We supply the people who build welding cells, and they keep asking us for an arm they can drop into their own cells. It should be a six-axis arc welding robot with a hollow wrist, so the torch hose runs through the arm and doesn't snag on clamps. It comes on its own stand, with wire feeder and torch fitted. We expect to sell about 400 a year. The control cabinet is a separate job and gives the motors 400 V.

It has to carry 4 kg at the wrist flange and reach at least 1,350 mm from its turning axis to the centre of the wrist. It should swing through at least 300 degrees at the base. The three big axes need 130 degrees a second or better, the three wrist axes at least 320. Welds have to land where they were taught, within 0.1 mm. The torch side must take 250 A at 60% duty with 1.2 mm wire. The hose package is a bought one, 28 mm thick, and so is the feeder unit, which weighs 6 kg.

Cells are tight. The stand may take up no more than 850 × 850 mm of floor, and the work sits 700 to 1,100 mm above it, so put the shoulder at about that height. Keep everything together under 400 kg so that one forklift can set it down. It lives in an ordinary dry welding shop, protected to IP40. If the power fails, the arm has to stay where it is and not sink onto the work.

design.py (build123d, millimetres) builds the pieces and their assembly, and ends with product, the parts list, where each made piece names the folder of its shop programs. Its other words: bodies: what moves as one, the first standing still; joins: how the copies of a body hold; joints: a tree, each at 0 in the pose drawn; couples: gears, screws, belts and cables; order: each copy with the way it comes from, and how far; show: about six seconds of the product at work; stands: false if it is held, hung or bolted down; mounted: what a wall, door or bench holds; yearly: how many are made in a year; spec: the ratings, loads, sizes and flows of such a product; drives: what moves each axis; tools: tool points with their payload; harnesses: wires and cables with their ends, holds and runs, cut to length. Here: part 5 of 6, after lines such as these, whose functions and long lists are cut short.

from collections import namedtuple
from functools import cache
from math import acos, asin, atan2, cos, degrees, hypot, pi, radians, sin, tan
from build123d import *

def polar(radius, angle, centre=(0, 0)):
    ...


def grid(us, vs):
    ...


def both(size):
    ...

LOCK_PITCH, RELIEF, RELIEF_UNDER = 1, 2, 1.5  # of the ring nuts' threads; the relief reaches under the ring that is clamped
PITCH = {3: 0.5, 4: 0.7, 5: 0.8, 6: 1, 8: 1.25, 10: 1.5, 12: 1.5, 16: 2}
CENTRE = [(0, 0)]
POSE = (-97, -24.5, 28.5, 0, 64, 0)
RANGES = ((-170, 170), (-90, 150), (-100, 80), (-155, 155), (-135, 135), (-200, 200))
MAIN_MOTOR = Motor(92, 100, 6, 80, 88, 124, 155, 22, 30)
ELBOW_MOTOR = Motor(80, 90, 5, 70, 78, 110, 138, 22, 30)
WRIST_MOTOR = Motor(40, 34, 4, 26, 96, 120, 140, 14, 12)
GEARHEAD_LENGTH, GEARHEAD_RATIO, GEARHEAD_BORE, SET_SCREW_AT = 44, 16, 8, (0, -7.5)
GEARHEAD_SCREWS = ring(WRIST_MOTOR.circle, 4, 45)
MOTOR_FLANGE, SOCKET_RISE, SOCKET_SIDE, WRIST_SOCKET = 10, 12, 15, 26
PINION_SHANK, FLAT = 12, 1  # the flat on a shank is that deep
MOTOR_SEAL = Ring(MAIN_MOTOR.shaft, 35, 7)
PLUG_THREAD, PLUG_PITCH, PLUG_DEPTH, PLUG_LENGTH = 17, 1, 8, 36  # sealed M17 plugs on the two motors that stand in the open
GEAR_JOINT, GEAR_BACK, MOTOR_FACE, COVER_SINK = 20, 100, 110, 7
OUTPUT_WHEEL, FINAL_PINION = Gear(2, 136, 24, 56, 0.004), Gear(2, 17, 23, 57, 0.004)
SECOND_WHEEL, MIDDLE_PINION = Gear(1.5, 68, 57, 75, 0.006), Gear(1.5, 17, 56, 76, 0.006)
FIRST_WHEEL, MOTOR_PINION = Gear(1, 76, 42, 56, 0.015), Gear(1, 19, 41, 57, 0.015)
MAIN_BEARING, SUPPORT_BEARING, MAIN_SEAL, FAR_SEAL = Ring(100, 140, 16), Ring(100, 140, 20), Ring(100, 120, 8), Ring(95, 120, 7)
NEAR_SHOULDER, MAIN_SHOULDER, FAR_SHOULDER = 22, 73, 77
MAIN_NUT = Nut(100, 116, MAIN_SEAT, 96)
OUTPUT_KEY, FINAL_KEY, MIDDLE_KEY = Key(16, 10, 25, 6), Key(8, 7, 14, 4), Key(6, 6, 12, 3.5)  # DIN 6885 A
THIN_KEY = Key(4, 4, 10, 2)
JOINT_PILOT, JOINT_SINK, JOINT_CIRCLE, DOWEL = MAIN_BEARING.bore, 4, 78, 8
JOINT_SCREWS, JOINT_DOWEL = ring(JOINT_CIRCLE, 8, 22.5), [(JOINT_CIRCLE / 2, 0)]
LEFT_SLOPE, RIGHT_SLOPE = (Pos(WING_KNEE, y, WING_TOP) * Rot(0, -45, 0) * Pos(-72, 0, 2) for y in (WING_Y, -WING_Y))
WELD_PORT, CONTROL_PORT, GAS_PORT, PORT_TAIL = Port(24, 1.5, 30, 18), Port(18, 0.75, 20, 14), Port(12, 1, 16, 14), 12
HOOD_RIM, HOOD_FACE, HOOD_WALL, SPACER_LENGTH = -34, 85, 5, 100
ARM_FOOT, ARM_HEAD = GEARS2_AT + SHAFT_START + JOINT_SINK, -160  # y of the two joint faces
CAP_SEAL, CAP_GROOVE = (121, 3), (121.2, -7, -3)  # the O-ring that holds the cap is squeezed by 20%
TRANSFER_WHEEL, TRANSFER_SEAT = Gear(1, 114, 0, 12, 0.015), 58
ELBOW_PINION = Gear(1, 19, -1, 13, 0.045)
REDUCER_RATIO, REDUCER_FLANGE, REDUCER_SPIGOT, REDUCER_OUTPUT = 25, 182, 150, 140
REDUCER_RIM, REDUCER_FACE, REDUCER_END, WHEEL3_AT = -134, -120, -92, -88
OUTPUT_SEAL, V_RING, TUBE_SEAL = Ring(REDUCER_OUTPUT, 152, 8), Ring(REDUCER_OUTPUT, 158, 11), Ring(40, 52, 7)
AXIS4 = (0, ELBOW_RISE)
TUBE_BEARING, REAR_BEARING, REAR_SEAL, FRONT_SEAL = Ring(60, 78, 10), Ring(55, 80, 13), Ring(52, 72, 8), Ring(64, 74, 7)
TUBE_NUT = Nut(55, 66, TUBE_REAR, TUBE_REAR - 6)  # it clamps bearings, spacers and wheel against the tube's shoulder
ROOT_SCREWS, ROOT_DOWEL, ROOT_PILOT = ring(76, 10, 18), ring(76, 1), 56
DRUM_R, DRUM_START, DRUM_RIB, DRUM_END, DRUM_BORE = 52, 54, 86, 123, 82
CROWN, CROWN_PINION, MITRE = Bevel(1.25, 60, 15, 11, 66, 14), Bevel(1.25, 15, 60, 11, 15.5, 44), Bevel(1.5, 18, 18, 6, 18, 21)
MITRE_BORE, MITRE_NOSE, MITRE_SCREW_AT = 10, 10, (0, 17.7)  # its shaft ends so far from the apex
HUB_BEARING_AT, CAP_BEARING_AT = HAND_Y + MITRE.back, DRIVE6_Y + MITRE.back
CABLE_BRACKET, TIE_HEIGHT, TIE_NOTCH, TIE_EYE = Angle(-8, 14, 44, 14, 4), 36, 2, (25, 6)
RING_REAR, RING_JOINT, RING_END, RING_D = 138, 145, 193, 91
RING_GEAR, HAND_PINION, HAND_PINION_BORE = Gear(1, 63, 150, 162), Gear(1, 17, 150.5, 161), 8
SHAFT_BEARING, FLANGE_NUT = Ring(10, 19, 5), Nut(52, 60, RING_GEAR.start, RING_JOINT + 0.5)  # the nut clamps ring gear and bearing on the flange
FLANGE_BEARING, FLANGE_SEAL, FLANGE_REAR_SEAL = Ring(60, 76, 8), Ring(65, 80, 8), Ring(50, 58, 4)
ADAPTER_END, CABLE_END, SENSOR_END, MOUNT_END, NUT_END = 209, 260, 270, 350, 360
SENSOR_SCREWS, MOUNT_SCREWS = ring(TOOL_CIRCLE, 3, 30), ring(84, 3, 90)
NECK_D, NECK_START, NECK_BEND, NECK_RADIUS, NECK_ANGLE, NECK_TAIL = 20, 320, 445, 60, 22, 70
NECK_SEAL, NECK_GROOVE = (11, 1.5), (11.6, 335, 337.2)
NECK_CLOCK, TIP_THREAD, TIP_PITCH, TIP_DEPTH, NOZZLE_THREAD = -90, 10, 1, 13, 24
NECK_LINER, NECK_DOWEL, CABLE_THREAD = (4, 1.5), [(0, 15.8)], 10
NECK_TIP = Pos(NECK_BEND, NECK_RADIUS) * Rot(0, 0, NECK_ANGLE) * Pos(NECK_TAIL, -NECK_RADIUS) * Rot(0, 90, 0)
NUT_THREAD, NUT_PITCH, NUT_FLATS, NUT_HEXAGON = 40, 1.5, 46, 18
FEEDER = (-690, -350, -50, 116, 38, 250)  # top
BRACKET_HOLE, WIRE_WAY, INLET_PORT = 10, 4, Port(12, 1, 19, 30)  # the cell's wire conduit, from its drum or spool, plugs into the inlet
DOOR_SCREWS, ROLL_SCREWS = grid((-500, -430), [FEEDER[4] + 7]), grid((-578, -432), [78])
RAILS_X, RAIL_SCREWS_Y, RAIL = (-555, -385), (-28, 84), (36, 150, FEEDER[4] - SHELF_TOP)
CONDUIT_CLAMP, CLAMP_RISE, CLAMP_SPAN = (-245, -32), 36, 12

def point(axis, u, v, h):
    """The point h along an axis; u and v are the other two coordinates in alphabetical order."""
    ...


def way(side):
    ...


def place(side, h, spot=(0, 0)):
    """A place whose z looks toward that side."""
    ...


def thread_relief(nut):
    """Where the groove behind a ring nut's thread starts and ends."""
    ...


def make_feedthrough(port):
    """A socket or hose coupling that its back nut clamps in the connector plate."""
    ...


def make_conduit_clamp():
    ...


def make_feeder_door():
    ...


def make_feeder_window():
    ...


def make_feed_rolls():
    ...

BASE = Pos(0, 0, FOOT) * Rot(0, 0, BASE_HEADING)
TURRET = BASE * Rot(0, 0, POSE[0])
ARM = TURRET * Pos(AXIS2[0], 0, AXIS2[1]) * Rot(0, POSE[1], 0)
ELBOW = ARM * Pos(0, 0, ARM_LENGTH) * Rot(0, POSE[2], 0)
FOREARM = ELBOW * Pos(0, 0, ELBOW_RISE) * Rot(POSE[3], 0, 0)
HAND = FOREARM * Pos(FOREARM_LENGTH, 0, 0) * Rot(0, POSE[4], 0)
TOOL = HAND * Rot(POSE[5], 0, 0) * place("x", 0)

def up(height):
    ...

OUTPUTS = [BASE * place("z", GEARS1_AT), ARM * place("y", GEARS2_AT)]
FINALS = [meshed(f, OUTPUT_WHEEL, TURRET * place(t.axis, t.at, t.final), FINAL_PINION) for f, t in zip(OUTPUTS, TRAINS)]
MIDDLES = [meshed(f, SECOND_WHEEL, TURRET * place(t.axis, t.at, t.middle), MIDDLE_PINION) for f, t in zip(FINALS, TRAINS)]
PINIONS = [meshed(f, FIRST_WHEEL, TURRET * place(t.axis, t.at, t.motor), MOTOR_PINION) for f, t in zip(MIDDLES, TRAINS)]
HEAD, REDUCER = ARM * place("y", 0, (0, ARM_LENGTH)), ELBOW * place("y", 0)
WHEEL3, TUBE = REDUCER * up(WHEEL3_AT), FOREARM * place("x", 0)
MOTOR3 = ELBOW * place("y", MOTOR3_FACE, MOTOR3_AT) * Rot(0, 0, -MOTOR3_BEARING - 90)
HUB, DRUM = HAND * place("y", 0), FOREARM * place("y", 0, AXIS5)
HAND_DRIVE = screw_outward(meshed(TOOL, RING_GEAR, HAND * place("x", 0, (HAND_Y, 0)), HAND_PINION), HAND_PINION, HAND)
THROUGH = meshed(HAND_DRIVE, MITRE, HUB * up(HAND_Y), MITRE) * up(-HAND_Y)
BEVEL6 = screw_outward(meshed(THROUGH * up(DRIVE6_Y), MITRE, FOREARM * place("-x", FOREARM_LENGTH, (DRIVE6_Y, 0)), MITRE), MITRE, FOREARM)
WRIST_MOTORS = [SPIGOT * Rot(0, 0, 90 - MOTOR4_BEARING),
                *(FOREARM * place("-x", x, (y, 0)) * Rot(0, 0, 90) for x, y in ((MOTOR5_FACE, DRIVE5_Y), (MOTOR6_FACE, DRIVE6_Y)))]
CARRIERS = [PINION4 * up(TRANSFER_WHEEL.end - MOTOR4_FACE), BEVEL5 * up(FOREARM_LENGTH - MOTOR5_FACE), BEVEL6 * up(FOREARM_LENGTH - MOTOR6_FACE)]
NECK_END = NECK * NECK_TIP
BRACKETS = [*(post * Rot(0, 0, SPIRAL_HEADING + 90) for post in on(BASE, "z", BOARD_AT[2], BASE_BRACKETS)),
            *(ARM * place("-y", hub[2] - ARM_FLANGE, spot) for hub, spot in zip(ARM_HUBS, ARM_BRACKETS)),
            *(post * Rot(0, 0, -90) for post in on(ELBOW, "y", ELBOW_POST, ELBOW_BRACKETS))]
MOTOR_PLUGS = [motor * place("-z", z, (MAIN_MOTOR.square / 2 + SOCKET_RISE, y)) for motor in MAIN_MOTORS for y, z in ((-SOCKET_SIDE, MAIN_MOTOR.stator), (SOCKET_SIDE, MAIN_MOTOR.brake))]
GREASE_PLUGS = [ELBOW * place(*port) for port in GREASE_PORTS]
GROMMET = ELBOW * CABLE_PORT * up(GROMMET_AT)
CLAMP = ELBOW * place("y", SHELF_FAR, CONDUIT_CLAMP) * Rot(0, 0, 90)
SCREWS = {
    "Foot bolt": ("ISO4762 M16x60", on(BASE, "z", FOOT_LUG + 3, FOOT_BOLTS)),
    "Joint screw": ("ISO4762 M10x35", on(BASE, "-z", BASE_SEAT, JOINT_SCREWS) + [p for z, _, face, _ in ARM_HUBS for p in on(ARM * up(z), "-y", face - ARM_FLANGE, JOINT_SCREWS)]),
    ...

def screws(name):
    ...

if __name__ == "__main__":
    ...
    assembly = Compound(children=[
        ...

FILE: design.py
        ELBOW * make_feeder_door(),  # Feeder door-1
        ELBOW * make_feeder_window(),  # Feeder window-1
        ELBOW * make_feed_rolls(),  # Feed rolls-1
        ELBOW * place("-x", FEEDER[0], AXIS4) * make_feedthrough(INLET_PORT),  # Wire inlet-1
        CLAMP * make_conduit_clamp(),  # Conduit clamp-1
        *screws("Foot bolt"),  # Foot bolt
        *screws("Joint screw"),  # Joint screw
        *screws("Gear cover screw"),  # Gear cover screw
        *screws("Main clamp screw"),  # Main clamp screw
        *screws("Main motor screw"),  # Main motor screw
        *screws("Lid screw"),  # Lid screw
        *screws("Bracket screw"),  # Bracket screw
        *screws("Wing cover screw"),  # Wing cover screw
        *screws("Power socket screw"),  # Power socket screw
        *screws("Signal socket screw"),  # Signal socket screw
        *screws("Button unit screw"),  # Button unit screw
        *screws("Board screw"),  # Board screw
        *screws("Earth screw"),  # Earth screw
        *screws("Arm earth screw"),  # Arm earth screw
        *screws("Buffer screw"),  # Buffer screw
        *screws("Calibration pin screw"),  # Calibration pin screw
        *screws("Stop rod screw"),  # Stop rod screw
        *screws("Carrier screw"),  # Carrier screw
        *screws("Shoe screw"),  # Shoe screw
        *screws("Cable cover screw"),  # Cable cover screw
        *screws("Conduit bend screw"),  # Conduit bend screw
        *screws("Reducer screw"),  # Reducer screw
        *screws("Elbow motor screw"),  # Elbow motor screw
        *screws("Elbow cover screw"),  # Elbow cover screw
        *screws("Axis 4 motor screw"),  # Axis 4 motor screw
        *screws("Spigot screw"),  # Spigot screw
        *screws("Nose screw"),  # Nose screw
        *screws("Root screw"),  # Root screw
        *screws("Side cover screw"),  # Side cover screw
        *screws("Gearhead screw"),  # Gearhead screw
        *screws("Motor plate screw"),  # Motor plate screw
        *screws("Wrist screw"),  # Wrist screw
        *screws("Clamp ring screw"),  # Clamp ring screw
        *screws("Crown screw"),  # Crown screw
        *screws("Wrist cap screw"),  # Wrist cap screw
        *screws("Hub screw"),  # Hub screw
        *screws("Ring housing screw"),  # Ring housing screw
        *screws("Adapter screw"),  # Adapter screw
        *screws("Sensor screw"),  # Sensor screw
        *screws("Torch mount screw"),  # Torch mount screw
        *screws("Feeder bracket screw"),  # Feeder bracket screw
        *screws("Feeder screw"),  # Feeder screw
        *screws("Rail screw"),  # Rail screw
        *screws("Feeder door screw"),  # Feeder door screw
        *screws("Conduit clamp screw"),  # Conduit clamp screw
    ])


# ---------------------------------------------------------------- pieces
WHITE, BLACK = "#e4e4e6 paint", "black paint"
IRON, ALLOY, BAR, GEAR_STEEL, TOUGH_STEEL, SHEET = "ductile iron", "aluminium A356", "aluminium 6061-T6", "case-hardening steel 16MnCr5", "alloy steel 42CrMo4", "steel DC01"
WHEEL_STEEL = "nitriding steel 31CrMoV9"  # bought quenched and tempered
MADE = [
    ("mild steel S235", BLACK, "Floor plate, Column, Gusset, Top plate, Feeder bracket"),
    (IRON, WHITE, "Base, Turret, Lower arm"),
    (ALLOY, WHITE, "Wing cover, Disc cover, Shoulder cover, Cable cover, Elbow housing, Elbow cover, Nose, Forearm, Side cover, Wrist housing, Wrist body, Ring housing"),
    (BAR, WHITE, "Seal ring, Wrist cap, Arm cap"),
    (BAR, "aluminium", "Adapter ring, Torch mount, Union nut, Bearing sleeve, Pinion spacer"),
    (WHEEL_STEEL, "steel", "Output wheel, Second wheel, First wheel, Transfer wheel"),
    (GEAR_STEEL, "steel", "Final shaft, Middle shaft, Motor pinion, Elbow pinion, Tube pinion, Hand pinion, Ring gear"),
    (TOUGH_STEEL, "steel", "Output shaft, Forearm tube, Wrist hub, Through shaft, Flange, Stop rod"),
    ("hardened shaft steel", "steel", "Roll shaft, Hand shaft"),
    ("steel C45", "steel", "Elbow tube, Tube spacer, Rear spacer, Roll sleeve, Main nut, Tube nut, Flange nut, Stop block, Motor spigot, Pinion collar"),
    ("structural steel S355", "steel", "Main clamp ring"),
    ("steel C45", WHITE, "Calibration pin"),
    (SHEET, WHITE, "Base lid, Connector plate, Clamp ring"),
    ("mild steel S235", "zinc steel", "Cable bracket, Cable carrier"),
    (SHEET, "zinc steel", "Motor plate, Motor bracket"),
    (SHEET, "steel", "Tube shim, Crown shim"),
    ("acetal (POM)", "black plastic", "Cable guide, Spiral shoe, Heel pad, Hose liner, Insulating rail"),
    ("rubber NBR", "black rubber", "Buffer, Elbow gasket"),
    ("rubber PU", "black rubber", "Shoulder buffer"),  # 95 Shore A
    ("phenolic laminate", "brown plastic", "Torch insulator"),
    ("brass C360", "brass", "Power pin"),
    ("FR4", "green plastic", "Measurement board")]
MAIN_SERVO = "AC servo motor 400 V 1.5 kW 4.78 Nm 3.4 A with 24 V brake, resolver and sealed M17 sockets"
ELBOW_SERVO = "AC servo motor 400 V 750 W 2.39 Nm 1.9 A with 24 V brake and resolver"
WRIST_SERVO = "AC servo motor 400 V 150 W 0.48 Nm 0.6 A with 24 V brake, resolver and planetary gearbox 16:1 of 3 arcmin, for 700 N radial"
SWAN_NECK = "insulated swan neck 22 degrees, 250 A at 60%, gas-cooled"
CYCLOID = "hollow cycloidal reducer 25:1, 265 Nm, with angular contact bearings"
WIRE_FEEDER, SENSOR = "four-roll robot feeder unit 42 V 100 W", "hollow torch collision sensor 24 V with insulating flange and bellows"
POWER_PAIR, SIGNAL_PAIR = "heavy-duty connector 16 B, 40 poles, 500 V 16 A", "M23 connector, 12 poles"
BEARINGS = {"Main": "preloaded crossed roller bearing RB10016, 100 x 140 x 16", "Support": "cylindrical roller bearing NU1920 C3, 100 x 140 x 20", "Final": "BEARING 6205", "Middle": "BEARING 6202",
            "Tube": "thin-section ball bearing 61812, 60 x 78 x 10", "Rear": "thin-section ball bearing 61911, 55 x 80 x 13",
            "Pinion": "BEARING 6001", "Hub": "BEARING 6000", "Cap": "BEARING 608", "Shaft": "BEARING 6800",
            "Wrist": "sealed crossed roller bearing RA7008 UU, 70 x 86 x 8", "Flange": "crossed roller bearing RA6008, 60 x 76 x 8"}
SEALS = {"Main seal": MAIN_SEAL, "Far seal": FAR_SEAL, "Motor seal": MOTOR_SEAL, "Reducer seal": OUTPUT_SEAL, "Elbow tube seal": TUBE_SEAL, "Rear tube seal": REAR_SEAL, "Front tube seal": FRONT_SEAL,
         "Flange seal": FLANGE_SEAL, "Flange rear seal": FLANGE_REAR_SEAL}


def threads(d, spots, start, end, male=False, pitch=None, axis="z"):
    return [{"male": male, "d": d, "pitch": pitch or PITCH[d], "from": [*point(axis, *spot, start)], "to": [*point(axis, *spot, end)]} for spot in spots]


def bought(name, finish="steel", material="steel", **more):
    return {"bought": name, "finish": finish, "material": material, **more}


PIECES = {name: {"folder": name.lower().replace(" ", "_"), "material": material, "finish": finish} for material, finish, names in MADE for name in names.split(", ")}
PIECES["Torch mount"]["threads"] = threads(NUT_THREAD, CENTRE, MOUNT_END, 337, True, NUT_PITCH)
PIECES["Union nut"]["threads"] = threads(NUT_THREAD, CENTRE, 335, MOUNT_END, False, NUT_PITCH)
for host, name, nut in (("Output shaft", "Main nut", MAIN_NUT), ("Forearm tube", "Tube nut", TUBE_NUT), ("Flange", "Flange nut", FLANGE_NUT)):
    PIECES[host]["threads"] = threads(nut.thread, CENTRE, nut.back, thread_relief(nut)[0], True, LOCK_PITCH)
    PIECES[name]["threads"] = threads(nut.thread, CENTRE, nut.back, nut.face, False, LOCK_PITCH)
PAINTED_OVER = [f"{name} screw" for name in ("Gear cover", "Lid", "Cable cover", "Reducer", "Nose", "Root", "Wrist", "Hub", "Ring housing")]
PIECES |= {name: {"bought": size, "finish": WHITE if name in PAINTED_OVER else "zinc steel"} for name, (size, _) in SCREWS.items()}
PIECES |= {f"{name} bearing {race}": {"bought": kind} if kind.startswith("BEARING") else bought(kind) for name, kind in BEARINGS.items() for race in ("inner", "outer")}
PIECES |= {name: bought("radial shaft seal {} x {} x {}".format(*size), "black rubber", "rubber NBR") for name, size in SEALS.items()}
PIECES |= {f"{name} key": bought("parallel key DIN 6885 A {} x {} x {}".format(*key)) for name, key in (("Output", OUTPUT_KEY), ("Final", FINAL_KEY), ("Middle", MIDDLE_KEY), ("Thin", THIN_KEY))}
for name, port, kind, finish, grams in (("Welding socket", WELD_PORT, "insulated welding cable panel socket 50-70, 400 A", "black plastic", 90),
                                        ("Control socket", CONTROL_PORT, "round panel socket IEC 61076-2-106, 8 poles, 60 V 5 A", "zinc steel", 20),
                                        ("Hose coupling", GAS_PORT, "bulkhead push-in coupling 8 mm", "brass", 22)):
    PIECES[name] = bought(kind, finish, "brass", grams=grams, threads=threads(port.thread, CENTRE, 0, -PORT_TAIL, True, port.pitch))
    PIECES[name + " nut"] = bought(f"back nut M{port.thread} x {port.pitch}", "brass", "brass", threads=threads(port.thread, CENTRE, 0, 5, False, port.pitch))
PIECES |= {
    "Main bearing inner": bought(BEARINGS["Main"], grams=370), "Main bearing outer": bought(BEARINGS["Main"], grams=460),
    "Support bearing inner": bought(BEARINGS["Support"], grams=340), "Support bearing outer": bought(BEARINGS["Support"], grams=560),
    "Needle bearing": bought("drawn cup needle bearing HK 1010, 10 x 14 x 10", grams=4), "Thrust washer": bought("thrust washer 10 x 18 x 1, graded", "bronze", "phosphor bronze"),
    "Nose stop pin": {"bought": "ISO2338 6x16"}, "Calibration dowel": {"bought": "ISO2338 8x24"},
    "Stop sleeve": bought("buffer ring 16 x 30 x 13, 90 Shore A", "black rubber", "rubber NBR"), "Port grommet": bought("slit cable grommet 10 x 16 x 14", "black rubber", "rubber NBR"),
    "Stop buffer": bought("polyurethane buffer 17 x 50 x 40, 95 Shore A", "black rubber", "rubber PU"),
    "Motor plug": bought("M17 plug with cable gland, IP67, 630 V 14 A", WHITE, "zinc", grams=45, threads=threads(PLUG_THREAD, CENTRE, 0, 1 - PLUG_DEPTH, True, PLUG_PITCH)),
    "Wire inlet": bought("quick coupling for a wire conduit", "brass", "brass", threads=threads(INLET_PORT.thread, CENTRE, 0, -PORT_TAIL, True, INLET_PORT.pitch)),
    "Foot dowel": {"bought": "ISO2338 12x24"}, "Stop pin": {"bought": "ISO2338 16x35"}, "Cover dowel": {"bought": "ISO2338 8x20"},
    "Joint dowel": {"bought": "ISO2338 8x20"}, "Tool dowel": {"bought": "ISO2338 5x12"}, "Foot washer": {"bought": "ISO7089 M16"}, "Root washer": {"bought": "ISO7089 M8", "finish": WHITE},
    "Nose dowel": {"bought": "ISO2338 5x14"}, "Forearm dowel": {"bought": "ISO2338 5x14"}, "Ring dowel": {"bought": "ISO2338 3x8"},
    "Crown dowel": {"bought": "ISO2338 3x10"}, "Neck dowel": {"bought": "ISO2338 3x8"}, "Set screw": {"bought": "ISO4026 M4x4"}, "Cap seal": {"bought": "ORING {}x{}".format(*CAP_SEAL)},
    "Earth washer": bought("toothed washer DIN 6798 A 4.3", "zinc steel"), "Arm earth washer": bought("toothed washer DIN 6798 A 6.4", "zinc steel"),
    "Buffer bush": bought("headed compression limiter M6 x 4.5", "zinc steel"), "Rail bush": bought("headed compression limiter M6 x 12.2", "zinc steel"),
    "Rail insert": {"bought": "INSERT M6x12"}, "Hand plug": bought("sealing cap VK 19 x 6", "steel", "rubber NBR"), "Neck seal": {"bought": "ORING {}x{}".format(*NECK_SEAL)},
    "Oil plug": bought("screw plug M12 x 1.5 with captive sealing ring", WHITE, threads=threads(12, CENTRE, 0, -10, True)),
    "Breather plug": bought("breather plug M12 x 1.5 with filter and captive sealing ring", "brass", "brass", threads=threads(12, CENTRE, 0, -10, True)),
    "Cover spacer": bought("hexagon spacer M6 x 100, male and female", "zinc steel", threads=threads(6, CENTRE, 0, -9, True) + threads(6, CENTRE, SPACER_LENGTH, SPACER_LENGTH - 14)),
    "Core plug": bought("sealing cap VK 62 x 7", WHITE, "rubber NBR"), "V ring": bought("V-ring 140", "black rubber", "rubber NBR"),
    "Main stator": bought(MAIN_SERVO, WHITE, grams=3300), "Main rotor": bought(MAIN_SERVO, grams=1200),
    **{name: bought(MAIN_SERVO, WHITE, grams=grams, threads=threads(PLUG_THREAD, [(MAIN_MOTOR.square / 2 + SOCKET_RISE, y)], z, z + PLUG_DEPTH, False, PLUG_PITCH))
       for name, grams, y, z in (("Main brake", 1000, -SOCKET_SIDE, MAIN_MOTOR.stator), ("Main resolver", 350, SOCKET_SIDE, MAIN_MOTOR.brake))},
    "Elbow stator": bought(ELBOW_SERVO, BLACK, grams=1700), "Elbow rotor": bought(ELBOW_SERVO, grams=750),
    "Elbow brake": bought(ELBOW_SERVO, BLACK, grams=650), "Elbow resolver": bought(ELBOW_SERVO, BLACK, grams=250),
    "Wrist stator": bought(WRIST_SERVO, BLACK, grams=380), "Wrist rotor": bought(WRIST_SERVO, grams=130),
    "Wrist brake": bought(WRIST_SERVO, BLACK, grams=200), "Wrist resolver": bought(WRIST_SERVO, BLACK, grams=70),
    "Gearhead": bought(WRIST_SERVO, grams=300, threads=threads(4, GEARHEAD_SCREWS, 0, 9)),
    "Gearhead output": bought(WRIST_SERVO, grams=130, threads=threads(4, [SET_SCREW_AT], WRIST_MOTOR.shaft / 2, GEARHEAD_BORE / 2 - FLAT, axis="x")),
    "Reducer case": bought(CYCLOID, grams=2700), "Reducer input": bought(CYCLOID, grams=450),
    "Reducer output": bought(CYCLOID, "blackened steel", grams=5000, threads=threads(10, JOINT_SCREWS, ARM_HEAD - JOINT_SINK, ARM_HEAD - JOINT_SINK + 21)),
    "Crown gear": bought("hardened and lapped bevel gear, module 1.25, 60 teeth"), "Bevel pinion": bought("hardened and lapped bevel pinion with shank, module 1.25, 15 teeth"),
    "Mitre gear": bought("hardened and lapped mitre gear, module 1.5, 18 teeth", threads=threads(4, [MITRE_SCREW_AT], MITRE.hub / 2, MITRE_BORE / 2 - FLAT, axis="x")),
    "Power socket": bought(POWER_PAIR, "#8b919c paint", "aluminium", grams=220), "Power plug": bought(POWER_PAIR, "#8b919c paint", "aluminium", grams=330),
    "Signal socket": bought(SIGNAL_PAIR, "zinc steel", grams=45), "Signal plug": bought(SIGNAL_PAIR, "#9a9894 plastic", grams=110),
    "Brake release unit": bought("brake release unit, six push buttons, 24 V 3 A", "black plastic", "PA6", grams=110),
    "Battery": bought("primary lithium battery pack 7.2 V with protection and lead", "blue plastic", "ABS", grams=50),
    "Conduit bend": bought("conduit flange elbow, size 36", "black plastic", "PA6", grams=90),
    "Conduit clamp": bought("conduit clip, size 36, with brass inserts", "black plastic", "PA6", grams=45, threads=threads(6, grid([0], both(CLAMP_SPAN)), 0, 12)),
    "Feeder case": bought(WIRE_FEEDER, BLACK, grams=4200, threads=threads(6, grid(RAILS_X, RAIL_SCREWS_Y), FEEDER[4], FEEDER[4] + 12)
                          + threads(4, DOOR_SCREWS, FEEDER[2] + 4, FEEDER[2] + 14, axis="y") + threads(4, ROLL_SCREWS, 14, 24, axis="y")
                          + threads(INLET_PORT.thread, [AXIS4], FEEDER[0], FEEDER[0] + 8, False, INLET_PORT.pitch, "x")),
    "Feeder door": bought(WIRE_FEEDER, "#d8dadd paint", grams=500), "Feeder window": bought(WIRE_FEEDER, "clear", "PC", grams=90),
    "Feed rolls": bought(WIRE_FEEDER, grams=1200),
    "Collision sensor": bought(SENSOR, BLACK, "aluminium", grams=750, threads=threads(5, MOUNT_SCREWS, SENSOR_END, SENSOR_END - 12)),
    "Bellows": bought(SENSOR, "black rubber", "rubber CR", grams=90),
    "Torch neck": bought(SWAN_NECK, "brass", "brass"), "Neck insulation": bought(SWAN_NECK, "white plastic", "glass"), "Neck conductor": bought(SWAN_NECK, "copper", "copper"),
    "Neck liner": bought("neck liner, steel wire spiral 4 x 1.5 with nipple", flexible=True),
    "Gas nozzle": bought("screw-on gas nozzle with insulating insert", "copper", "copper", grams=60, threads=threads(NECK_D, CENTRE, -20, 0, False, TIP_PITCH)),
    "Hose nipple": bought("swivel nipple of the torch hose package", "brass", "brass", grams=45, threads=threads(CABLE_THREAD, CENTRE, CABLE_END + 7, CABLE_END, True)),
    "Contact tip": bought("contact tip 1.2 mm with holder", "copper", "copper", grams=22, threads=threads(TIP_THREAD, CENTRE, 0, -10, True, TIP_PITCH))}
for name, male, d, deep in (("Neck conductor", False, TIP_THREAD, TIP_DEPTH), ("Torch neck", True, NECK_D, NOZZLE_THREAD)):
    PIECES[name]["threads"] = [{"male": male, "d": d, "pitch": TIP_PITCH, "from": [*NECK_TIP.position], "to": [*(NECK_TIP * up(-deep)).position]}]


# ---------------------------------------------------------------- bodies, joints and drives
def copies(names, *numbers):
    """Those copies of each piece in a list; of screws all, if no number is given."""
    return [f"{name}-{n}" for name in names.split(", ") for n in numbers or range(1, len(SCREWS[name][1]) + 1 if name in SCREWS else 2)]


def run(name, first, last):
    return copies(name, *range(first, last + 1))


def at(frame, x=0, y=0, z=0):
    return [round(v, 4) for v in (frame * Pos(x, y, z)).position]


def toward(frame, side="z"):
    direction = way(side) if isinstance(side, str) else Vector(side)
    return [round(v, 6) for v in (frame * Pos(direction)).position - frame.position]


def hinge(name, carrier, body, frame, **more):
    return {"name": name, "type": "hinge", "on": carrier, "moves": body, "at": at(frame), "axis": toward(frame), **more}


WRIST_CASE = "Gearhead, Wrist stator, Wrist brake, Wrist resolver"
OUTPUT_SET = "Output shaft, Output wheel, Output key, Main nut, Main bearing inner, Support bearing inner, Cable guide"
BODIES = {
    "base": copies("Floor plate, Base"),
    "turret": copies("Turret, Disc cover, Shoulder cover, Cable cover, Conduit bend, Calibration dowel, Breather plug, Cable carrier, Spiral shoe, Heel pad, "
                     "Gear cover screw, Main clamp screw, Main motor screw, Cable cover screw, Conduit bend screw, Carrier screw, Shoe screw")
    + run("Cover dowel, Oil plug, Motor plug, Final bearing outer, Middle bearing outer, Cover spacer", 1, 4)
    + copies("Main stator, Main brake, Main resolver, Motor seal, Main bearing outer, Support bearing outer, Main clamp ring, Main seal, Far seal, Needle bearing", 1, 2),
    "lower arm": copies("Lower arm, Core plug, Reducer output, V ring, Elbow tube, Shoulder buffer, Arm earth washer, Arm earth screw", 1)
    + copies(OUTPUT_SET + ", Buffer, Buffer bush, Buffer screw", 2)
    + copies("Cable bracket, Bracket screw", 3, 4) + copies("Arm cap, Cap seal", 1, 2) + copies("Joint dowel", 2, 3) + run("Joint screw", 9, 24),

    "elbow": copies("Elbow housing, Reducer case, Seal ring, Reducer seal, Elbow tube seal, Elbow stator, Elbow brake, Elbow resolver, Elbow gasket, Elbow cover, Nose, "
                    "Rear tube seal, Front tube seal, Tube shim, Tube bearing outer, Rear bearing outer, Port grommet, Feeder bracket, Feeder case, Feeder door, Feeder window, Feed rolls, "
                    "Wire inlet, Conduit clamp, Motor spigot, Spigot screw, Reducer screw, Elbow motor screw, "
                    "Elbow cover screw, Axis 4 motor screw, Nose screw, Feeder bracket screw, Feeder screw, Rail screw, Feeder door screw, Conduit clamp screw, " + WRIST_CASE)
    + copies("Insulating rail, Nose dowel, Nose stop pin", 1, 2) + run("Rail bush, Rail insert", 1, 4) + copies("Cable bracket, Bracket screw", 5, 6)
    + copies("Arm earth washer, Arm earth screw", 2) + copies("Motor seal, Needle bearing", 3) + copies("Stop pin, Stop sleeve", 1, 2) + copies("Oil plug", 5, 6),
    "forearm": copies("Forearm, Forearm tube, Tube spacer, Rear spacer, Tube nut, Tube bearing inner, Rear bearing inner, Side cover, Hose liner, Motor plate, Motor bracket, "
                      "Wrist housing, Wrist cap, Clamp ring, Wrist bearing outer, Cap bearing outer, Roll sleeve, Thrust washer, "
                      "Root screw, Side cover screw, Gearhead screw, Motor plate screw, Wrist screw, Clamp ring screw, Wrist cap screw")
    + copies("Pinion bearing outer, Pinion spacer", 1, 2) + copies("Transfer wheel, Thin key, Earth washer, Earth screw", 2) + copies(WRIST_CASE, 2, 3) + run("Forearm dowel", 1, 3)
    + copies("Needle bearing", 4, 5) + run("Root washer", 1, len(ROOT_SCREWS)),
    "wrist": copies("Wrist body, Ring housing, Wrist hub, Crown gear, Crown shim, Wrist bearing inner, Bearing sleeve, Flange bearing outer, Flange seal, Flange rear seal, "
                    "Hub bearing outer, Shaft bearing outer, Hand plug, Crown screw, Hub screw, Ring housing screw")
    + copies("Ring dowel, Crown dowel", 1, 2) + ["Needle bearing-6", "Thrust washer-2"],
    "flange": copies("Flange, Ring gear, Flange nut, Flange bearing inner, Tool dowel, Adapter ring, Collision sensor, Bellows, Torch mount, Torch insulator, Power pin, Hose nipple, Union nut, "
                     "Torch neck, Neck insulation, Neck conductor, Neck seal, Contact tip, Gas nozzle, Neck dowel, Neck liner, Adapter screw, Sensor screw, Torch mount screw") + copies("Thin key", 3)}
LINKS = list(BODIES)
AXES = [OUTPUTS[0] * up(MAIN_SHOULDER), OUTPUTS[1] * up(MAIN_SHOULDER), HEAD * up(REDUCER_FACE), TUBE, DRUM * up(DRUM_START), TOOL * up(RING_GEAR.end)]
# The ranges are the controller's, for the bare robot; axes 1 to 5 have stops just past them.
# This feeder meets the turret at -70 degrees of axis 3 with the lower arm upright or forward, and sooner as it leans back; the controller interlocks axes 2 and 3 for it
JOINTS = [hinge(f"axis {k + 1}", LINKS[k], LINKS[k + 1], AXES[k], range=[limit - POSE[k] for limit in RANGES[k]]) for k in range(6)]
COUPLES = []


def shaft(name, carrier, frame, members, drive, ratio, between, **more):
    """A shaft that turns in a link, geared to a joint."""
    BODIES[name] = members
    JOINTS.append(hinge(name, carrier, name, frame))
    COUPLES.append({"follows": name, "drive": drive, "ratio": ratio, "between": between, **more})


for n, sense in ((1, 1), (2, -1)):  # on axis 1 the pinion walks round a wheel that stands still
    shaft(f"final shaft {n}", "turret", FINALS[n - 1] * up(NEAR_SHOULDER),
          copies("Final shaft, Second wheel, Final key", n) + copies("Final bearing inner", 2 * n - 1, 2 * n),
          f"axis {n}", sense * OUTPUT_WHEEL.teeth / FINAL_PINION.teeth, copies("Final shaft, Output wheel", n))
    shaft(f"middle shaft {n}", "turret", MIDDLES[n - 1] * up(NEAR_SHOULDER), copies("Middle shaft, First wheel, Middle key", n) + copies("Middle bearing inner", 2 * n - 1, 2 * n),
          f"final shaft {n}", -SECOND_WHEEL.teeth / MIDDLE_PINION.teeth, copies("Middle shaft, Second wheel", n))
    shaft(f"rotor {n}", "turret", PINIONS[n - 1] * up(MOTOR_FACE), copies("Main rotor, Motor pinion", n), f"middle shaft {n}", -FIRST_WHEEL.teeth / MOTOR_PINION.teeth, copies("Motor pinion, First wheel", n))
STEP_DOWN = TRANSFER_WHEEL.teeth / ELBOW_PINION.teeth
shaft("centre gear", "elbow", WHEEL3, copies("Reducer input, Transfer wheel, Thin key"), "axis 3", REDUCER_RATIO, copies("Reducer input, Reducer output"), unit=True)
shaft("rotor 3", "elbow", MOTOR3, copies("Elbow rotor, Elbow pinion"), "centre gear", -STEP_DOWN, copies("Elbow pinion, Transfer wheel"))
shaft("tube pinion", "elbow", CARRIERS[0], copies("Gearhead output, Tube pinion, Set screw"), "axis 4", STEP_DOWN, ["Tube pinion-1", "Transfer wheel-2"])
shaft("bend shaft", "forearm", CARRIERS[1], ["Bevel pinion-1", "Gearhead output-2"] + copies("Pinion bearing inner", 1, 2), "axis 5", -CROWN.teeth / CROWN_PINION.teeth, copies("Bevel pinion, Crown gear"))
shaft("hand shaft", "wrist", HAND_DRIVE * up(RING_JOINT), copies("Hand shaft, Pinion collar, Hand pinion, Mitre gear, Shaft bearing inner") + ["Set screw-4"], "axis 6", -RING_GEAR.teeth / HAND_PINION.teeth, copies("Hand pinion, Ring gear"))
shaft("through shaft", "wrist", THROUGH * up(HUB_BEARING_AT), copies("Through shaft, Hub bearing inner, Cap bearing inner") + copies("Mitre gear", 2, 3), "hand shaft", -1, copies("Mitre gear", 2, 1))
# The roll shaft also turns one to one with axis 5, which the controller adds
shaft("roll shaft", "forearm", CARRIERS[2], ["Roll shaft-1", "Mitre gear-4", "Gearhead output-3"] + copies("Set screw", 2, 3), "through shaft", -1, copies("Mitre gear", 4, 3))
for n, (carrier, drive) in enumerate((("elbow", "tube pinion"), ("forearm", "bend shaft"), ("forearm", "roll shaft")), 1):
    shaft(f"rotor {n + 3}", carrier, WRIST_MOTORS[n - 1] * up(WRIST_MOTOR.stator), copies("Wrist rotor", n), drive, GEARHEAD_RATIO, copies("Wrist rotor, Gearhead output", n), unit=True)

DRIVES = [  # motor torque x ratio, less 10% in the spur trains and 20 to 26% in the others; on axis 6 the current is limited, but its gears bear the full torque of motor and brake
    {"joint": "axis 1", "by": copies("Main stator, Main rotor", 1), "rated": 550, "peak": 1000, "speed": 130, "brake": True},
    {"joint": "axis 2", "by": copies("Main stator, Main rotor", 2), "rated": 550, "peak": 1000, "speed": 140, "brake": True},
    {"joint": "axis 3", "by": copies("Elbow stator, Elbow rotor"), "rated": 265, "peak": 660, "speed": 140, "brake": True},
    {"joint": "axis 4", "by": copies("Wrist stator, Wrist rotor", 1), "rated": 36, "peak": 70, "speed": 320, "brake": True},
    {"joint": "axis 5", "by": copies("Wrist stator, Wrist rotor", 2), "rated": 23, "peak": 40, "speed": 380, "brake": True},
    {"joint": "axis 6", "by": copies("Wrist stator, Wrist rotor", 3), "rated": 12, "peak": 15, "speed": 460, "brake": True, "with": "axis 5"}]


def pressed(host, *guests):
    return [[guest, host, "press"] for group in guests for guest in group]


def seated(host, *rings):
    return pressed(host, *rings)  # push fits in H7 seats, held along the axis by a shoulder and by the balls


def bonded(host, *guests):
    """Retaining compound, used on the bench on pairs that are changed together; torque goes through a flat."""
    return [[guest, host, "glue"] for group in guests for guest in group]


# Axes 1 and 2 run in oil, the other gears in grease. The pinions of motors 1 to 3 go in deep-cooled, so no force passes through a motor's bearings.
# Screws are of class 12.9 and take thread locking compound. Gear covers, motor flanges, reducer flange and nose are bedded in flange sealant.
JOINS = [[copy, "Column-1", "weld"] for copy in copies("Floor plate, Top plate") + run("Gusset", 1, 4)] + [[copy, "Floor plate-1", "weld"] for copy in run("Gusset", 1, 4)]  # MAG fillets
for n, cover in ((1, "Disc cover-1"), (2, "Shoulder cover-1")):
    near, far = 2 * n - 1, 2 * n
    JOINS += pressed(f"Output shaft-{n}", copies("Output wheel, Joint dowel, Support bearing inner", n))
    JOINS += pressed(f"Final shaft-{n}", copies("Second wheel", n), copies("Final bearing inner", near, far))
    JOINS += pressed(f"Middle shaft-{n}", copies("First wheel", n), copies("Middle bearing inner", near, far))
    JOINS += pressed(f"Main rotor-{n}", copies("Motor pinion", n)) + pressed(f"Main stator-{n}", copies("Motor seal", n))
    JOINS += pressed(cover, copies("Main seal, Support bearing outer, Needle bearing", n)) + pressed("Turret-1", copies("Far seal", n), copies("Cover dowel", near, far))
    JOINS += seated(cover, copies("Final bearing outer", near)) + seated("Turret-1", copies("Final bearing outer", far))
    JOINS += pressed(f"Insulating rail-{n}", copies("Rail insert", near, far))  # knurled, and pressed in hot
    JOINS += pressed(f"Cap seal-{n}", copies("Arm cap", n), ["Lower arm-1"])
JOINS += [
    *pressed("Top plate-1", copies("Foot dowel", 1, 2)), *pressed("Lower arm-1", copies("Core plug")),
    *pressed("Reducer output-1", copies("Elbow tube, V ring"), copies("Joint dowel", 3)), *pressed("Reducer input-1", copies("Transfer wheel")), *pressed("Seal ring-1", copies("Reducer seal")),
    *pressed("Disc cover-1", copies("Calibration dowel")), *pressed("Lower arm-1", copies("Shoulder buffer")), *([f"Stop sleeve-{n}", f"Stop pin-{n}", "press"] for n in (1, 2)),
    *pressed("Elbow housing-1", copies("Nose dowel, Stop pin", 1, 2), copies("Elbow tube seal, Rear tube seal")),
    *pressed("Elbow rotor-1", copies("Elbow pinion")), *pressed("Elbow stator-1", copies("Motor seal", 3)),
    *pressed("Nose-1", copies("Front tube seal, Port grommet"), copies("Nose stop pin", 1, 2), copies("Needle bearing", 3)),
    *pressed("Forearm tube-1", copies("Tube bearing inner, Rear bearing inner"), ["Transfer wheel-2", "Forearm dowel-3"]), *pressed("Forearm-1", copies("Forearm dowel", 1, 2)),
    *pressed("Bevel pinion-1", copies("Pinion bearing inner", 1, 2)), *pressed("Wrist hub-1", copies("Crown dowel", 1, 2)),
    *pressed("Wrist housing-1", copies("Roll sleeve")), *pressed("Roll sleeve-1", copies("Needle bearing", 4, 5)),
    *pressed("Through shaft-1", copies("Hub bearing inner, Cap bearing inner"), copies("Mitre gear", 2, 3)),
    *pressed("Wrist body-1", copies("Flange rear seal, Hand plug"), copies("Ring dowel", 1, 2), copies("Needle bearing", 6)), *pressed("Ring housing-1", copies("Flange seal")),
    *pressed("Flange-1", copies("Ring gear, Tool dowel")), *pressed("Torch mount-1", copies("Neck dowel")),
    *seated("Elbow housing-1", copies("Rear bearing outer")), *seated("Nose-1", copies("Tube bearing outer")), *seated("Wrist hub-1", copies("Hub bearing outer")),
    *seated("Wrist body-1", copies("Shaft bearing outer")), *seated("Hand shaft-1", copies("Shaft bearing inner")), *seated("Wrist cap-1", copies("Cap bearing outer")),
    *bonded("Gearhead output-2", copies("Bevel pinion")), *bonded("Hand shaft-1", copies("Hand pinion")),
    ["Torch insulator-1", "Torch mount-1", "glue"], ["Power pin-1", "Torch insulator-1", "glue"],  # epoxy; shoulders take the neck's thrust
    ["Feeder window-1", "Feeder door-1", "glue"]]


# ---------------------------------------------------------------- order of assembly
def put(names, frame, side, travel):
    return {"put": names, "from": toward(frame, side), "travel": travel}


def each(names, frame, side, travel):
    return [put([name], frame, side, travel) for name in names]


def bearing(name, n):
    return copies(f"{name} bearing inner, {name} bearing outer", n)


def group(name, first, *rest):
    return {"group": name, "steps": [{"put": first}, *rest]}


def gear_train(n, cover, cover_screws, plugs):
    """The support bearing comes apart: its outer ring and rollers drop to their shoulder in the cover, warmed to 100 C, and slide with it over the inner ring on the shaft."""
    near, far, frame, final, middle = 2 * n - 1, 2 * n, OUTPUTS[n - 1], FINALS[n - 1], MIDDLES[n - 1]
    return [
        put(copies("Far seal", n), frame, "-z", 220), put(bearing("Middle", far), frame, "-z", 200),
        group(f"final shaft {n}", copies("Final shaft", n), put(copies("Final key", n), final, "x", 30), put(copies("Second wheel", n), final, "z", 50), put(bearing("Final", far), final, "z", 30)),
        put([f"@final shaft {n}"], frame, "-z", 200),
        group(f"middle shaft {n}", copies("Middle shaft", n), put(copies("Middle key", n), middle, "x", 30), put(copies("First wheel", n), middle, "-z", 60), put(bearing("Middle", near), middle, "-z", 30)),
        put([f"@middle shaft {n}"], frame, "-z", 200),
        group(f"output shaft {n}", copies("Output shaft", n), put(copies("Output key", n), frame, "x", 30), put(copies("Output wheel", n), frame, "-z", 90),
              put(copies("Support bearing inner", n), frame, "-z", 50),
              put(copies("Main clamp ring", n), frame, "z", 50), put(bearing("Main", n), frame, "z", 50), put(copies("Main nut", n), frame, "z", 30),
              put(copies("Cable guide", n), frame, "-z", 130), put(copies("Joint dowel", n), frame, "-z", 50)),
        put([f"@output shaft {n}"], frame, "-z", 220), put(run("Main clamp screw", 8 * n - 7, 8 * n), frame, "-z", 220), put(bearing("Final", near), frame, "-z", 130),
        put(copies("Cover dowel", near, far), frame, "-z", 130), group(f"gear cover {n}", [cover], put(copies("Support bearing outer, Needle bearing", n), frame, "z", 30)),
        put([f"@gear cover {n}"], frame, "-z", 130), put(cover_screws + plugs, frame, "-z", 130), put(copies("Main seal", n), frame, "-z", 100),
        group(f"motor {n}", copies("Main stator, Main rotor, Main brake, Main resolver", n), *each(copies("Motor seal, Motor pinion", n), frame, "-z", 40)),
        put([f"@motor {n}"], frame, "z", 520), put(run("Main motor screw", 4 * n - 3, 4 * n), frame, "z", 420)]


def cable_bracket(n):
    return each(copies("Cable bracket, Bracket screw", n), BRACKETS[n - 1], "z", 260)


def gearmotor(n):
    return copies(WRIST_CASE + ", Gearhead output, Wrist rotor", n)


ORDER = [
    {"put": ["Floor plate-1"]}, put(["Column-1"], BASE, "z", 50), put(run("Gusset", 1, 4), BASE, "z", 500), put(["Top plate-1"], BASE, "z", 50), put(copies("Foot dowel", 1, 2), BASE, "z", 40),
    group("lower unit", ["Turret-1"],
          *gear_train(1, "Disc cover-1", run("Gear cover screw", 1, 10), copies("Oil plug", 2)),
          *gear_train(2, "Shoulder cover-1", run("Gear cover screw", 11, 22), copies("Oil plug", 4)),
          put(["Oil plug-1"], TURRET, "y", 260), put(["Breather plug-1"], TURRET, "z", 420), put(["Oil plug-3"], TURRET, "-y", 130),  # the shut chambers are filled through the last two
          put(["Calibration dowel-1"], TURRET, "-z", 70), put(run("Cover spacer", 1, 4), TURRET, "y", 260),
          group("base", ["Base-1"], put(copies("Calibration pin, Buffer, Measurement board, Battery, Earth washer"), BASE, "z", 200), put(["Buffer bush-1"], BASE, "z", 200),
                put(copies("Calibration pin screw, Board screw") + copies("Earth screw, Buffer screw", 1), BASE, "z", 200),
                *({"put": [copy], "path": [toward(BASE, step) for step in ((0, 0, 50), (-40, 40, 0), (0, 0, 200))]} for copy in copies("Cable bracket, Bracket screw", 2)), *cable_bracket(1),
                group("axis 1 stop", ["Stop rod-1"], *each(["Stop block-1", "Stop buffer-1"], BASE, "-y", 110), put(["Stop buffer-2"], BASE, "y", 110)),
                put(["@axis 1 stop"], BASE, "z", 90), put(copies("Stop rod screw"), BASE, "z", 90),
                group("connector plate", ["Connector plate-1"], put(copies("Signal socket, Brake release unit, Welding socket, Control socket") + copies("Hose coupling", 1, 2), BASE, "-x", 50),
                      put(copies("Signal socket screw, Button unit screw"), BASE, "-x", 40), put(copies("Welding socket nut, Control socket nut") + copies("Hose coupling nut", 1, 2), BASE, "x", 40)),
                put(["@connector plate"], BASE, "-x", 60), put(run("Lid screw", 11, 16), BASE, "-x", 50),
                put(copies("Power socket, Wing cover"), BASE * LEFT_SLOPE, "z", 150), put(copies("Power socket screw, Wing cover screw"), BASE * LEFT_SLOPE, "z", 150)),
          put(["@base"], BASE, "-z", 60), put(run("Joint screw", 1, 8), BASE, "-z", 220),
          group("carrier", ["Cable carrier-1"], put(["Heel pad-1"], TURRET, "-y", 30), put(copies("Carrier screw", 3, 4), TURRET, "y", 30)),
          put(["@carrier"], BASE, "-z", 400), put(copies("Carrier screw", 1, 2), TURRET, "y", 450),
          {"put": ["Spiral shoe-1"], "path": [toward(BASE, step) for step in ((10, 0, 20), (0, 60, 0), (-130, 0, 0), (-215, -110, 10), (0, 0, 200))]},
          {"put": copies("Shoe screw"), "path": [toward(TURRET, (0, -270, 0)), toward(TURRET, (0, 0, 200))]}),
    put(["@lower unit"], BASE, "z", 60),
    *({"put": [f"Foot {name}-{n}"], "path": [toward(BASE, (0, 0, lift)), toward(BASE, out)]}
      for name, lift in (("washer", 10), ("bolt", 68)) for n, out in enumerate(((0, 200, 0), (0, -200, 0), (200, 0, 0)), 1)),
    group("lower arm", ["Lower arm-1"], put(["Core plug-1", "Shoulder buffer-1"], ARM, "y", 70), *each(copies("Buffer, Buffer bush, Buffer screw", 2), ARM, "x", 60)),
    put(["@lower arm"], ARM, "-y", 300), put(run("Joint screw", 9, 16), ARM, "-y", 150), *each(copies("Arm earth washer, Arm earth screw", 1), ARM, "-y", 150),
    group("elbow", ["Elbow housing-1"], put(["Tube shim-1"], ELBOW, "x", 170),
          put(["Elbow tube seal-1"] + copies("Stop pin", 1, 2), ELBOW, "-y", 80), put(copies("Stop sleeve", 1, 2), ELBOW, "-y", 40),
          group("reducer", copies("Reducer case, Reducer output, Reducer input"), put(["Thin key-1"], WHEEL3, "x", 80), put(["Transfer wheel-1"], ELBOW, "y", 30),
                put(["Elbow tube-1", "Joint dowel-3"], ELBOW, "-y", 130)),
          put(["@reducer"], ELBOW, "-y", 90), *each(copies("Seal ring, Reducer seal"), ELBOW, "-y", 70), put(copies("Reducer screw"), ELBOW, "-y", 80), put(["V ring-1"], ELBOW, "-y", 50),
          group("axis 3 motor", copies("Elbow stator, Elbow rotor, Elbow brake, Elbow resolver"), *each(["Motor seal-3", "Elbow pinion-1"], ELBOW, "-y", 40)),
          put(["@axis 3 motor"], ELBOW, "y", 200), put(copies("Elbow motor screw"), ELBOW, "y", 170),
          *(put(copies("Oil plug", n), plug, "z", 40) for n, plug in enumerate(GREASE_PLUGS, 5)), *cable_bracket(5), *cable_bracket(6),
          *each(copies("Arm earth washer, Arm earth screw", 2), ELBOW, "y", 120),
          group("axis 4 tube", ["Forearm tube-1"],
                group("nose", ["Nose-1"], put(["Needle bearing-3"], ELBOW, "-x", 30), put(["Port grommet-1"], GROMMET, "z", 40), put(["Front tube seal-1"] + copies("Nose stop pin", 1, 2), ELBOW, "x", 30)),
                put(["@nose"], TUBE, "-z", 130), put(bearing("Tube", 1), TUBE, "-z", 110), put(["Tube spacer-1"], TUBE, "-z", 100),
                put(["Thin key-2"], TUBE, "x", 80), *each(["Transfer wheel-2", "Rear spacer-1"], TUBE, "-z", 80), put(bearing("Rear", 1), TUBE, "-z", 50), put(["Tube nut-1"], TUBE, "-z", 30)),
          put(copies("Nose dowel", 1, 2), ELBOW, "x", 140), put(["@axis 4 tube"], ELBOW, "x", 190), put(copies("Nose screw"), ELBOW, "x", 240), put(["Rear tube seal-1"], ELBOW, "-x", 200),
          {"put": ["Tube pinion-1"], "path": [toward(ELBOW, (-45, 0, 0)), toward(ELBOW, (0, 120, 0))]},
          group("axis 4 motor", gearmotor(1), put(["Set screw-1"], CARRIERS[0], "x", 40), put(["Motor spigot-1"], ELBOW, "x", 30), put(copies("Axis 4 motor screw"), ELBOW, "x", 40)),
          {"put": ["@axis 4 motor"], "path": [toward(ELBOW, (-17, 0, 0)), toward(ELBOW, (0, 4, -8.6)), toward(ELBOW, (0, 120, 0))]}, put(copies("Spigot screw"), ELBOW, "y", 80)),
    put(["@elbow"], ARM, "y", 60), put(run("Joint screw", 17, 24), ARM, "-y", 150),
    *(step for n, inward in ((3, -30), (4, 30)) for step in (
        {"put": copies("Cable bracket", n), "path": [toward(ARM, (0, -12, 0)), toward(ARM, (0, 0, inward)), toward(ARM, (0, -120, 0))]}, put(copies("Bracket screw", n), ARM, "-y", 120))),
    *each(["Forearm dowel-3", "Hose liner-1", "Forearm-1"], FOREARM, "x", 200), put(run("Root washer", 1, len(ROOT_SCREWS)), FOREARM, "x", 60), put(copies("Root screw"), FOREARM, "x", 60),
    *each(copies("Earth washer, Earth screw", 2), FOREARM, "y", 80),
    group("wrist", ["Wrist housing-1"],
          group("roll sleeve", ["Roll sleeve-1"], put(["Needle bearing-4"], FOREARM, "-x", 20), put(["Needle bearing-5"], FOREARM, "x", 20)), put(["@roll sleeve"], FOREARM, "-x", 100),
          put(["Roll shaft-1"], FOREARM, "-x", 130), *({"put": [copy], "path": [toward(FOREARM, (14, 0, 0)), toward(FOREARM, (0, 50, 0))]} for copy in ("Thrust washer-1", "Mitre gear-4")),
          put(["Set screw-3"], BEVEL6, "x", 40),
          group("wrist hub", ["Wrist hub-1"], put(bearing("Wrist", 1), HUB, "-z", 30), put(copies("Crown dowel", 1, 2), HUB, "z", 30), *each(copies("Crown shim, Crown gear"), HUB, "z", 30),
                put(copies("Crown screw"), HUB, "z", 30)),
          *each(["@wrist hub", "Clamp ring-1"], HUB, "-z", 100), put(copies("Clamp ring screw"), HUB, "-z", 40),
          group("through shaft", ["Through shaft-1"], put(bearing("Hub", 1), HUB, "-z", 30), put(["Mitre gear-2"], HUB, "-z", 30)), put(["@through shaft"], HUB, "-z", 100),
          put(["Mitre gear-3"], HUB, "z", 40), put(bearing("Cap", 1), HUB, "z", 30), put(["Wrist cap-1"], HUB, "z", 40), put(copies("Wrist cap screw"), HUB, "z", 30),
          group("axis 5 motor", gearmotor(2), put(["Motor plate-1"], FOREARM, "x", 30), put(run("Gearhead screw", 1, 4), FOREARM, "x", 30), put(["Pinion spacer-2"], FOREARM, "x", 30),
                group("bevel pinion", ["Bevel pinion-1"], put(bearing("Pinion", 1), FOREARM, "-x", 80), put(["Pinion spacer-1"], FOREARM, "-x", 80), put(bearing("Pinion", 2), FOREARM, "-x", 80)),
                put(["@bevel pinion"], FOREARM, "x", 40)),
          put(["@axis 5 motor"], FOREARM, "-x", 290), put(copies("Motor plate screw", 1, 2), FOREARM, "-x", 30)),
    put(copies("Forearm dowel", 1, 2), FOREARM, "x", 30), put(["@wrist"], FOREARM, "x", 230), put(copies("Wrist screw", 3, 4), FOREARM, "-x", 70),
    {"put": copies("Wrist screw", 1, 2), "path": [toward(FOREARM, (-28, 0, 0)), toward(FOREARM, (0, -40, 0))]},
    group("axis 6 motor", gearmotor(3), put(["Motor bracket-1"], FOREARM, "x", 30), put(run("Gearhead screw", 5, 8), FOREARM, "x", 50)),
    {"put": ["@axis 6 motor"], "path": [toward(FOREARM, (-18, 0, 0)), toward(FOREARM, (0, 30, 0)), toward(FOREARM, (-22, 0, 0)), toward(FOREARM, (0, 70, 0))]},
    put(copies("Motor plate screw", 3, 4), FOREARM, "y", 90), put(["Set screw-2"], CARRIERS[2], "x", 40),
    group("hand", ["Wrist body-1"], put(["Needle bearing-6"], HAND, "-x", 100), put(["Flange rear seal-1"] + copies("Ring dowel", 1, 2), HAND, "x", 30),
          group("hand shaft", ["Hand shaft-1"], put(bearing("Shaft", 1), HAND, "x", 30), *each(copies("Pinion collar, Hand pinion"), HAND, "x", 30)), put(["@hand shaft"], HAND, "x", 160),
          *({"put": [copy], "path": [toward(HAND, (-14, 0, 0)), toward(HAND, (0, 50, 0))]} for copy in ("Thrust washer-2", "Mitre gear-1")),
          put(["Set screw-4"], HAND_DRIVE, "x", 40), put(["Hand plug-1"], HAND, "-x", 30),
          group("ring", ["Ring housing-1"], *each(copies("Flange seal, Flange"), TOOL, "z", 70), put(bearing("Flange", 1), TOOL, "-z", 50),
                {"put": ["Thin key-3"], "path": [toward(TOOL, (6, 0, 0)), toward(TOOL, (0, 0, -40))]}, *each(copies("Ring gear, Flange nut, Bearing sleeve"), TOOL, "-z", 40)),
          put(["@ring"], HAND, "x", 40), put(run("Ring housing screw", 1, 4) + ["Tool dowel-1"], HAND, "x", 80), put(copies("Ring housing screw", 5, 6), HAND, "-x", 190)),
    put(["@hand"], HAND, "-y", 150), put(copies("Hub screw"), HAND, "-y", 60),
    *({"put": copies("Motor plug", n), "path": [toward(plug, (0, 0, 12)), toward(plug, (30, 0, 0)), toward(plug, (0, 0, -400))]} for n, plug in enumerate(MOTOR_PLUGS, 1)),
    put(["Cable cover-1"], TURRET, "y", 260), put(copies("Cable cover screw, Conduit bend"), TURRET, "y", 150), put(copies("Conduit bend screw"), TURRET, "y", 150),
    put(["Side cover-1"], FOREARM, "y", 60), put(copies("Side cover screw"), FOREARM, "y", 60),
    *(step for n in (1, 2) for step in (group(f"arm cap {n}", copies("Arm cap", n), put(copies("Cap seal", n), ARM, "y", 20)), put([f"@arm cap {n}"], ARM, "-y", 40))),
    *each(copies("Elbow gasket, Elbow cover"), ELBOW, "y", 80), put(copies("Elbow cover screw"), ELBOW, "y", 80),
    group("feeder", ["Feeder case-1"], put(copies("Insulating rail", 1, 2), ELBOW, "-z", 30), put(run("Rail bush, Rail insert", 1, 4), ELBOW, "-z", 50),
          put(copies("Feeder screw"), ELBOW, "-z", 50), put(["Feeder bracket-1"], ELBOW, "-z", 30), put(copies("Rail screw"), ELBOW, "-z", 280),
          put(["Conduit clamp-1"], ELBOW, "y", 40), put(copies("Conduit clamp screw"), ELBOW, "-y", 30),
          put(["Wire inlet-1"], ELBOW, "-x", 30), put(["Feed rolls-1"], ELBOW, "-y", 150), put(copies("Feeder door screw", 3, 4), ELBOW, "-y", 150),
          *each(copies("Feeder door, Feeder window"), ELBOW, "-y", 80), put(copies("Feeder door screw", 1, 2), ELBOW, "-y", 80)),
    put(["@feeder"], ELBOW, "-x", 200), put(run("Feeder bracket screw", 1, 3), ELBOW, "-y", 40), put(copies("Feeder bracket screw", 4, 5), ELBOW, "-x", 400),
    put(["Base lid-1"], BASE, "z", 30), put(run("Lid screw", 1, 10), BASE, "z", 30), put(["Power plug-1"], BASE * LEFT_SLOPE, "z", 80), put(["Signal plug-1"], BASE, "-x", 40),
    put(["Adapter ring-1"], TOOL, "z", 30), put(copies("Adapter screw"), TOOL, "z", 30), put(copies("Collision sensor, Bellows"), TOOL, "z", 30), put(copies("Sensor screw"), TOOL, "z", 90),
    group("torch mount", ["Torch mount-1"], *each(copies("Torch insulator, Power pin, Neck dowel"), TOOL, "z", 100), put(["Hose nipple-1"], TOOL, "-z", 30)),
    put(["@torch mount"], TOOL, "z", 50), put(copies("Torch mount screw"), TOOL, "z", 100),
    group("neck", copies("Torch neck, Neck insulation, Neck conductor"), put(["Neck seal-1"], TOOL, "-z", 30),
          {"put": ["Union nut-1"], "path": [toward(TOOL, (0, 0, 104)), toward(NECK_END, (0, 0, 110))]}, *each(copies("Contact tip, Gas nozzle"), NECK_END, "z", 90),
          {"put": ["Neck liner-1"], "in_place": "threaded"}),
    put(["@neck"], TOOL, "z", 100)]


# ---------------------------------------------------------------- wiring
# The drives, the 24 V supplies and the two-channel stop circuit stand in the cabinet; the stop takes away motor power and BRAKE, so all six brakes close.
# U, V, W 1 to 6: 400 V from the cabinet's six drives, by the power cable: 3.4 A (peak 10) on axes 1 and 2, 1.9 A (6) on axis 3, 0.6 A (2) on axes 4 to 6.
# BRAKE and SERVICE: 24 V 3 A from the cabinet, by the power cable, to the brake release unit, which feeds the six brakes (0.5 A each at most).
# +24V: 0.5 A from the cabinet, by the signal cable, to the measurement board, which reads the six resolvers; BAT, 7.2 V, keeps their turns counted.
# PE: 1.5 mm2 from the cabinet, over the power connector's leading earth contact, to a welded star point; from there one wire to each motor and to the earth screws of base, lower arm, elbow housing and forearm.
# WELD: 250 A at 60% duty from the welding source, to the feeder and on through the torch cable. FEED: 42 V 2.5 A.
# CRASH1, CRASH2: the collision sensor's closed contact, in the stop circuit, by its lead to the feeder and by the control cable to the base.
AMPS = dict(enumerate((3.4, 3.4, 1.9, 0.6, 0.6, 0.6), 1))
LINK_NETS = ["+24V", "GND", "RX+", "RX-", "TX+", "TX-"]
BRAKE_NETS = ["BRAKE", "SERVICE", "0V"]
POWER_NETS = [f"{phase}{n}" for n in AMPS for phase in "UVW"] + BRAKE_NETS
FEEDER_NETS = ["FEED+", "FEED-", "TACHO+", "TACHO-", "VALVE+", "VALVE-", "CRASH1", "CRASH2"]
COLOURS = ["white", "brown", "green", "yellow", "grey", "pink", "blue", "red"]
EARTH_WIRE, FOREARM_PE = "AWG20 PTFE green-yellow", "wrist power.13"


def resolver_nets(n):
    """Three twisted pairs and the screen's drain wire."""
    return [f"EXC{n}", "GND", f"SIN{n}P", f"SIN{n}N", f"COS{n}P", f"COS{n}N", "GND"]


def end(copy, by, frame, spot, out, row=None, **more):
    return {"on": copy, "by": by, "at": at(frame, *spot), "out": toward(frame, out), **({"row": toward(frame, row)} if row else {}), **more}


def hold(frame, spot, along, **more):
    return {"at": at(frame, *spot), "along": toward(frame, along), **more}


def tie(n, offset, along):
    """A tie on a cable bracket; the bundle's middle lies that far outside the leg, or inside it."""
    return hold(BRACKETS[n - 1], (CABLE_BRACKET.back + offset - CABLE_BRACKET.thick * (offset < 0), 0, TIE_HEIGHT), along, tie=f"Cable bracket-{n}")


def led(frame, *points):
    return [at(frame, *p) for p in points]


def sleeved(*via):
    return {"via": list(via), "cover": "sleeve"}


def cores(nets, first=1, amps=0.1, last=1):
    return [[net, str(first + k), str(last + k), COLOURS[k], amps] for k, net in enumerate(nets)]


def motor_ends(*axes):
    ends, x = {}, ELBOW_MOTOR.square / 2 + SOCKET_RISE
    for k, (name, host, by) in enumerate((kind + n, f"Main {host}-{n}", by) for n in "12" for kind, host, by in (("m", "brake", "M17 6"), ("r", "resolver", "M17 8"))):
        ends[name] = end(host, by, MOTOR_PLUGS[k], (0, 0, PLUG_LENGTH), "z", drawn=f"Motor plug-{k + 1}")
    ends["m3"] = end("Elbow brake-1", "Mini-Fit 2x3", MOTOR3, (x, -SOCKET_SIDE, ELBOW_MOTOR.stator), "-z", "y")
    ends["r3"] = end("Elbow resolver-1", "Micro-Fit 2x4", MOTOR3, (x, SOCKET_SIDE, ELBOW_MOTOR.brake), "-z", "y", keyed="label FB3")
    for n, frame in enumerate(WRIST_MOTORS, 4):
        for kind, by, y in (("m", "Micro-Fit 2x3", -8), ("r", "Micro-Fit 2x4", 7)):
            ends[f"{kind}{n}"] = end(f"Wrist stator-{n - 3}", by, frame, (WRIST_SOCKET, y, WRIST_MOTOR.stator - 2), "z", "y", keyed=f"label {n}")
    return {name: plug for name, plug in ends.items() if int(name[1]) in axes}


def wrist_plugs(out, mate, **more):
    """One side of the two plug pairs in the elbow, where the forearm's harness parts from the arm's."""
    return {name: {"by": by, "at": at(ELBOW, -152, y, -52), "out": toward(ELBOW, out), "row": toward(ELBOW, "x"), "body": "elbow", "mates": f"{mate}.{name}", **more}
            for name, by, y in (("wrist power", "Micro-Fit 2x7", 62), ("wrist signals", "Micro-Fit 2x8", 42))}


def motor_leads(n):
    """Net, wire and current for pins 1 to 6 of a motor's plug."""
    size = "AWG18" if n < 3 else "AWG20" if n == 3 else "AWG24"
    return [*([f"{phase}{n}", f"{size} PTFE {colour}", AMPS[n]] for phase, colour in zip("UVW", ("brown", "black", "grey"))), ["PE", f"{size} PTFE green-yellow"],
            *([f"BRAKE{n}{sign}", f"AWG24 PTFE {colour}", 0.5] for sign, colour in zip("+-", ("red", "blue")))]


def resolver_cable(n, start, first, finish, last=1):
    """From a row of pins on one plug to a row on another."""
    return {"kind": "3x2x0.08 screened robot cable", "d": 3.8, "from": start, "to": finish, "cores": cores(resolver_nets(n), first, 0.05, last)}


def motor_wires():
    def socket(net):
        return f"power.{POWER_NETS.index(net) + 1}"

    wires = [[net, socket(net), f"release.{k}", f"AWG22 {colour}", 3] for k, (net, colour) in enumerate(zip(BRAKE_NETS, ("red", "orange", "blue")), 1)]
    wires += [["PE", "star.1", contact, "1.5 mm2 green-yellow"] for contact in ("power.PE", "earth.1")]
    wires += [["PE", "star.1", stud, EARTH_WIRE] for stud in ("arm earth.1", "elbow earth.1", FOREARM_PE)]
    for n in AMPS:
        sources = [*(socket(f"{phase}{n}") for phase in "UVW"), "star.1", f"brakes.{2 * n - 1}", f"brakes.{2 * n}"]
        wires += [[net, source, f"m{n}.{k}" if n < 5 else f"wrist power.{6 * (n - 5) + k}", *wire] for k, (source, (net, *wire)) in enumerate(zip(sources, motor_leads(n)), 1)]
    return wires


COIL = [(76 + 7 * k, *polar(46, -135 - 90 * k)) for k in range(11)]  # round the axis 4 tube, loose enough to wind and unwind
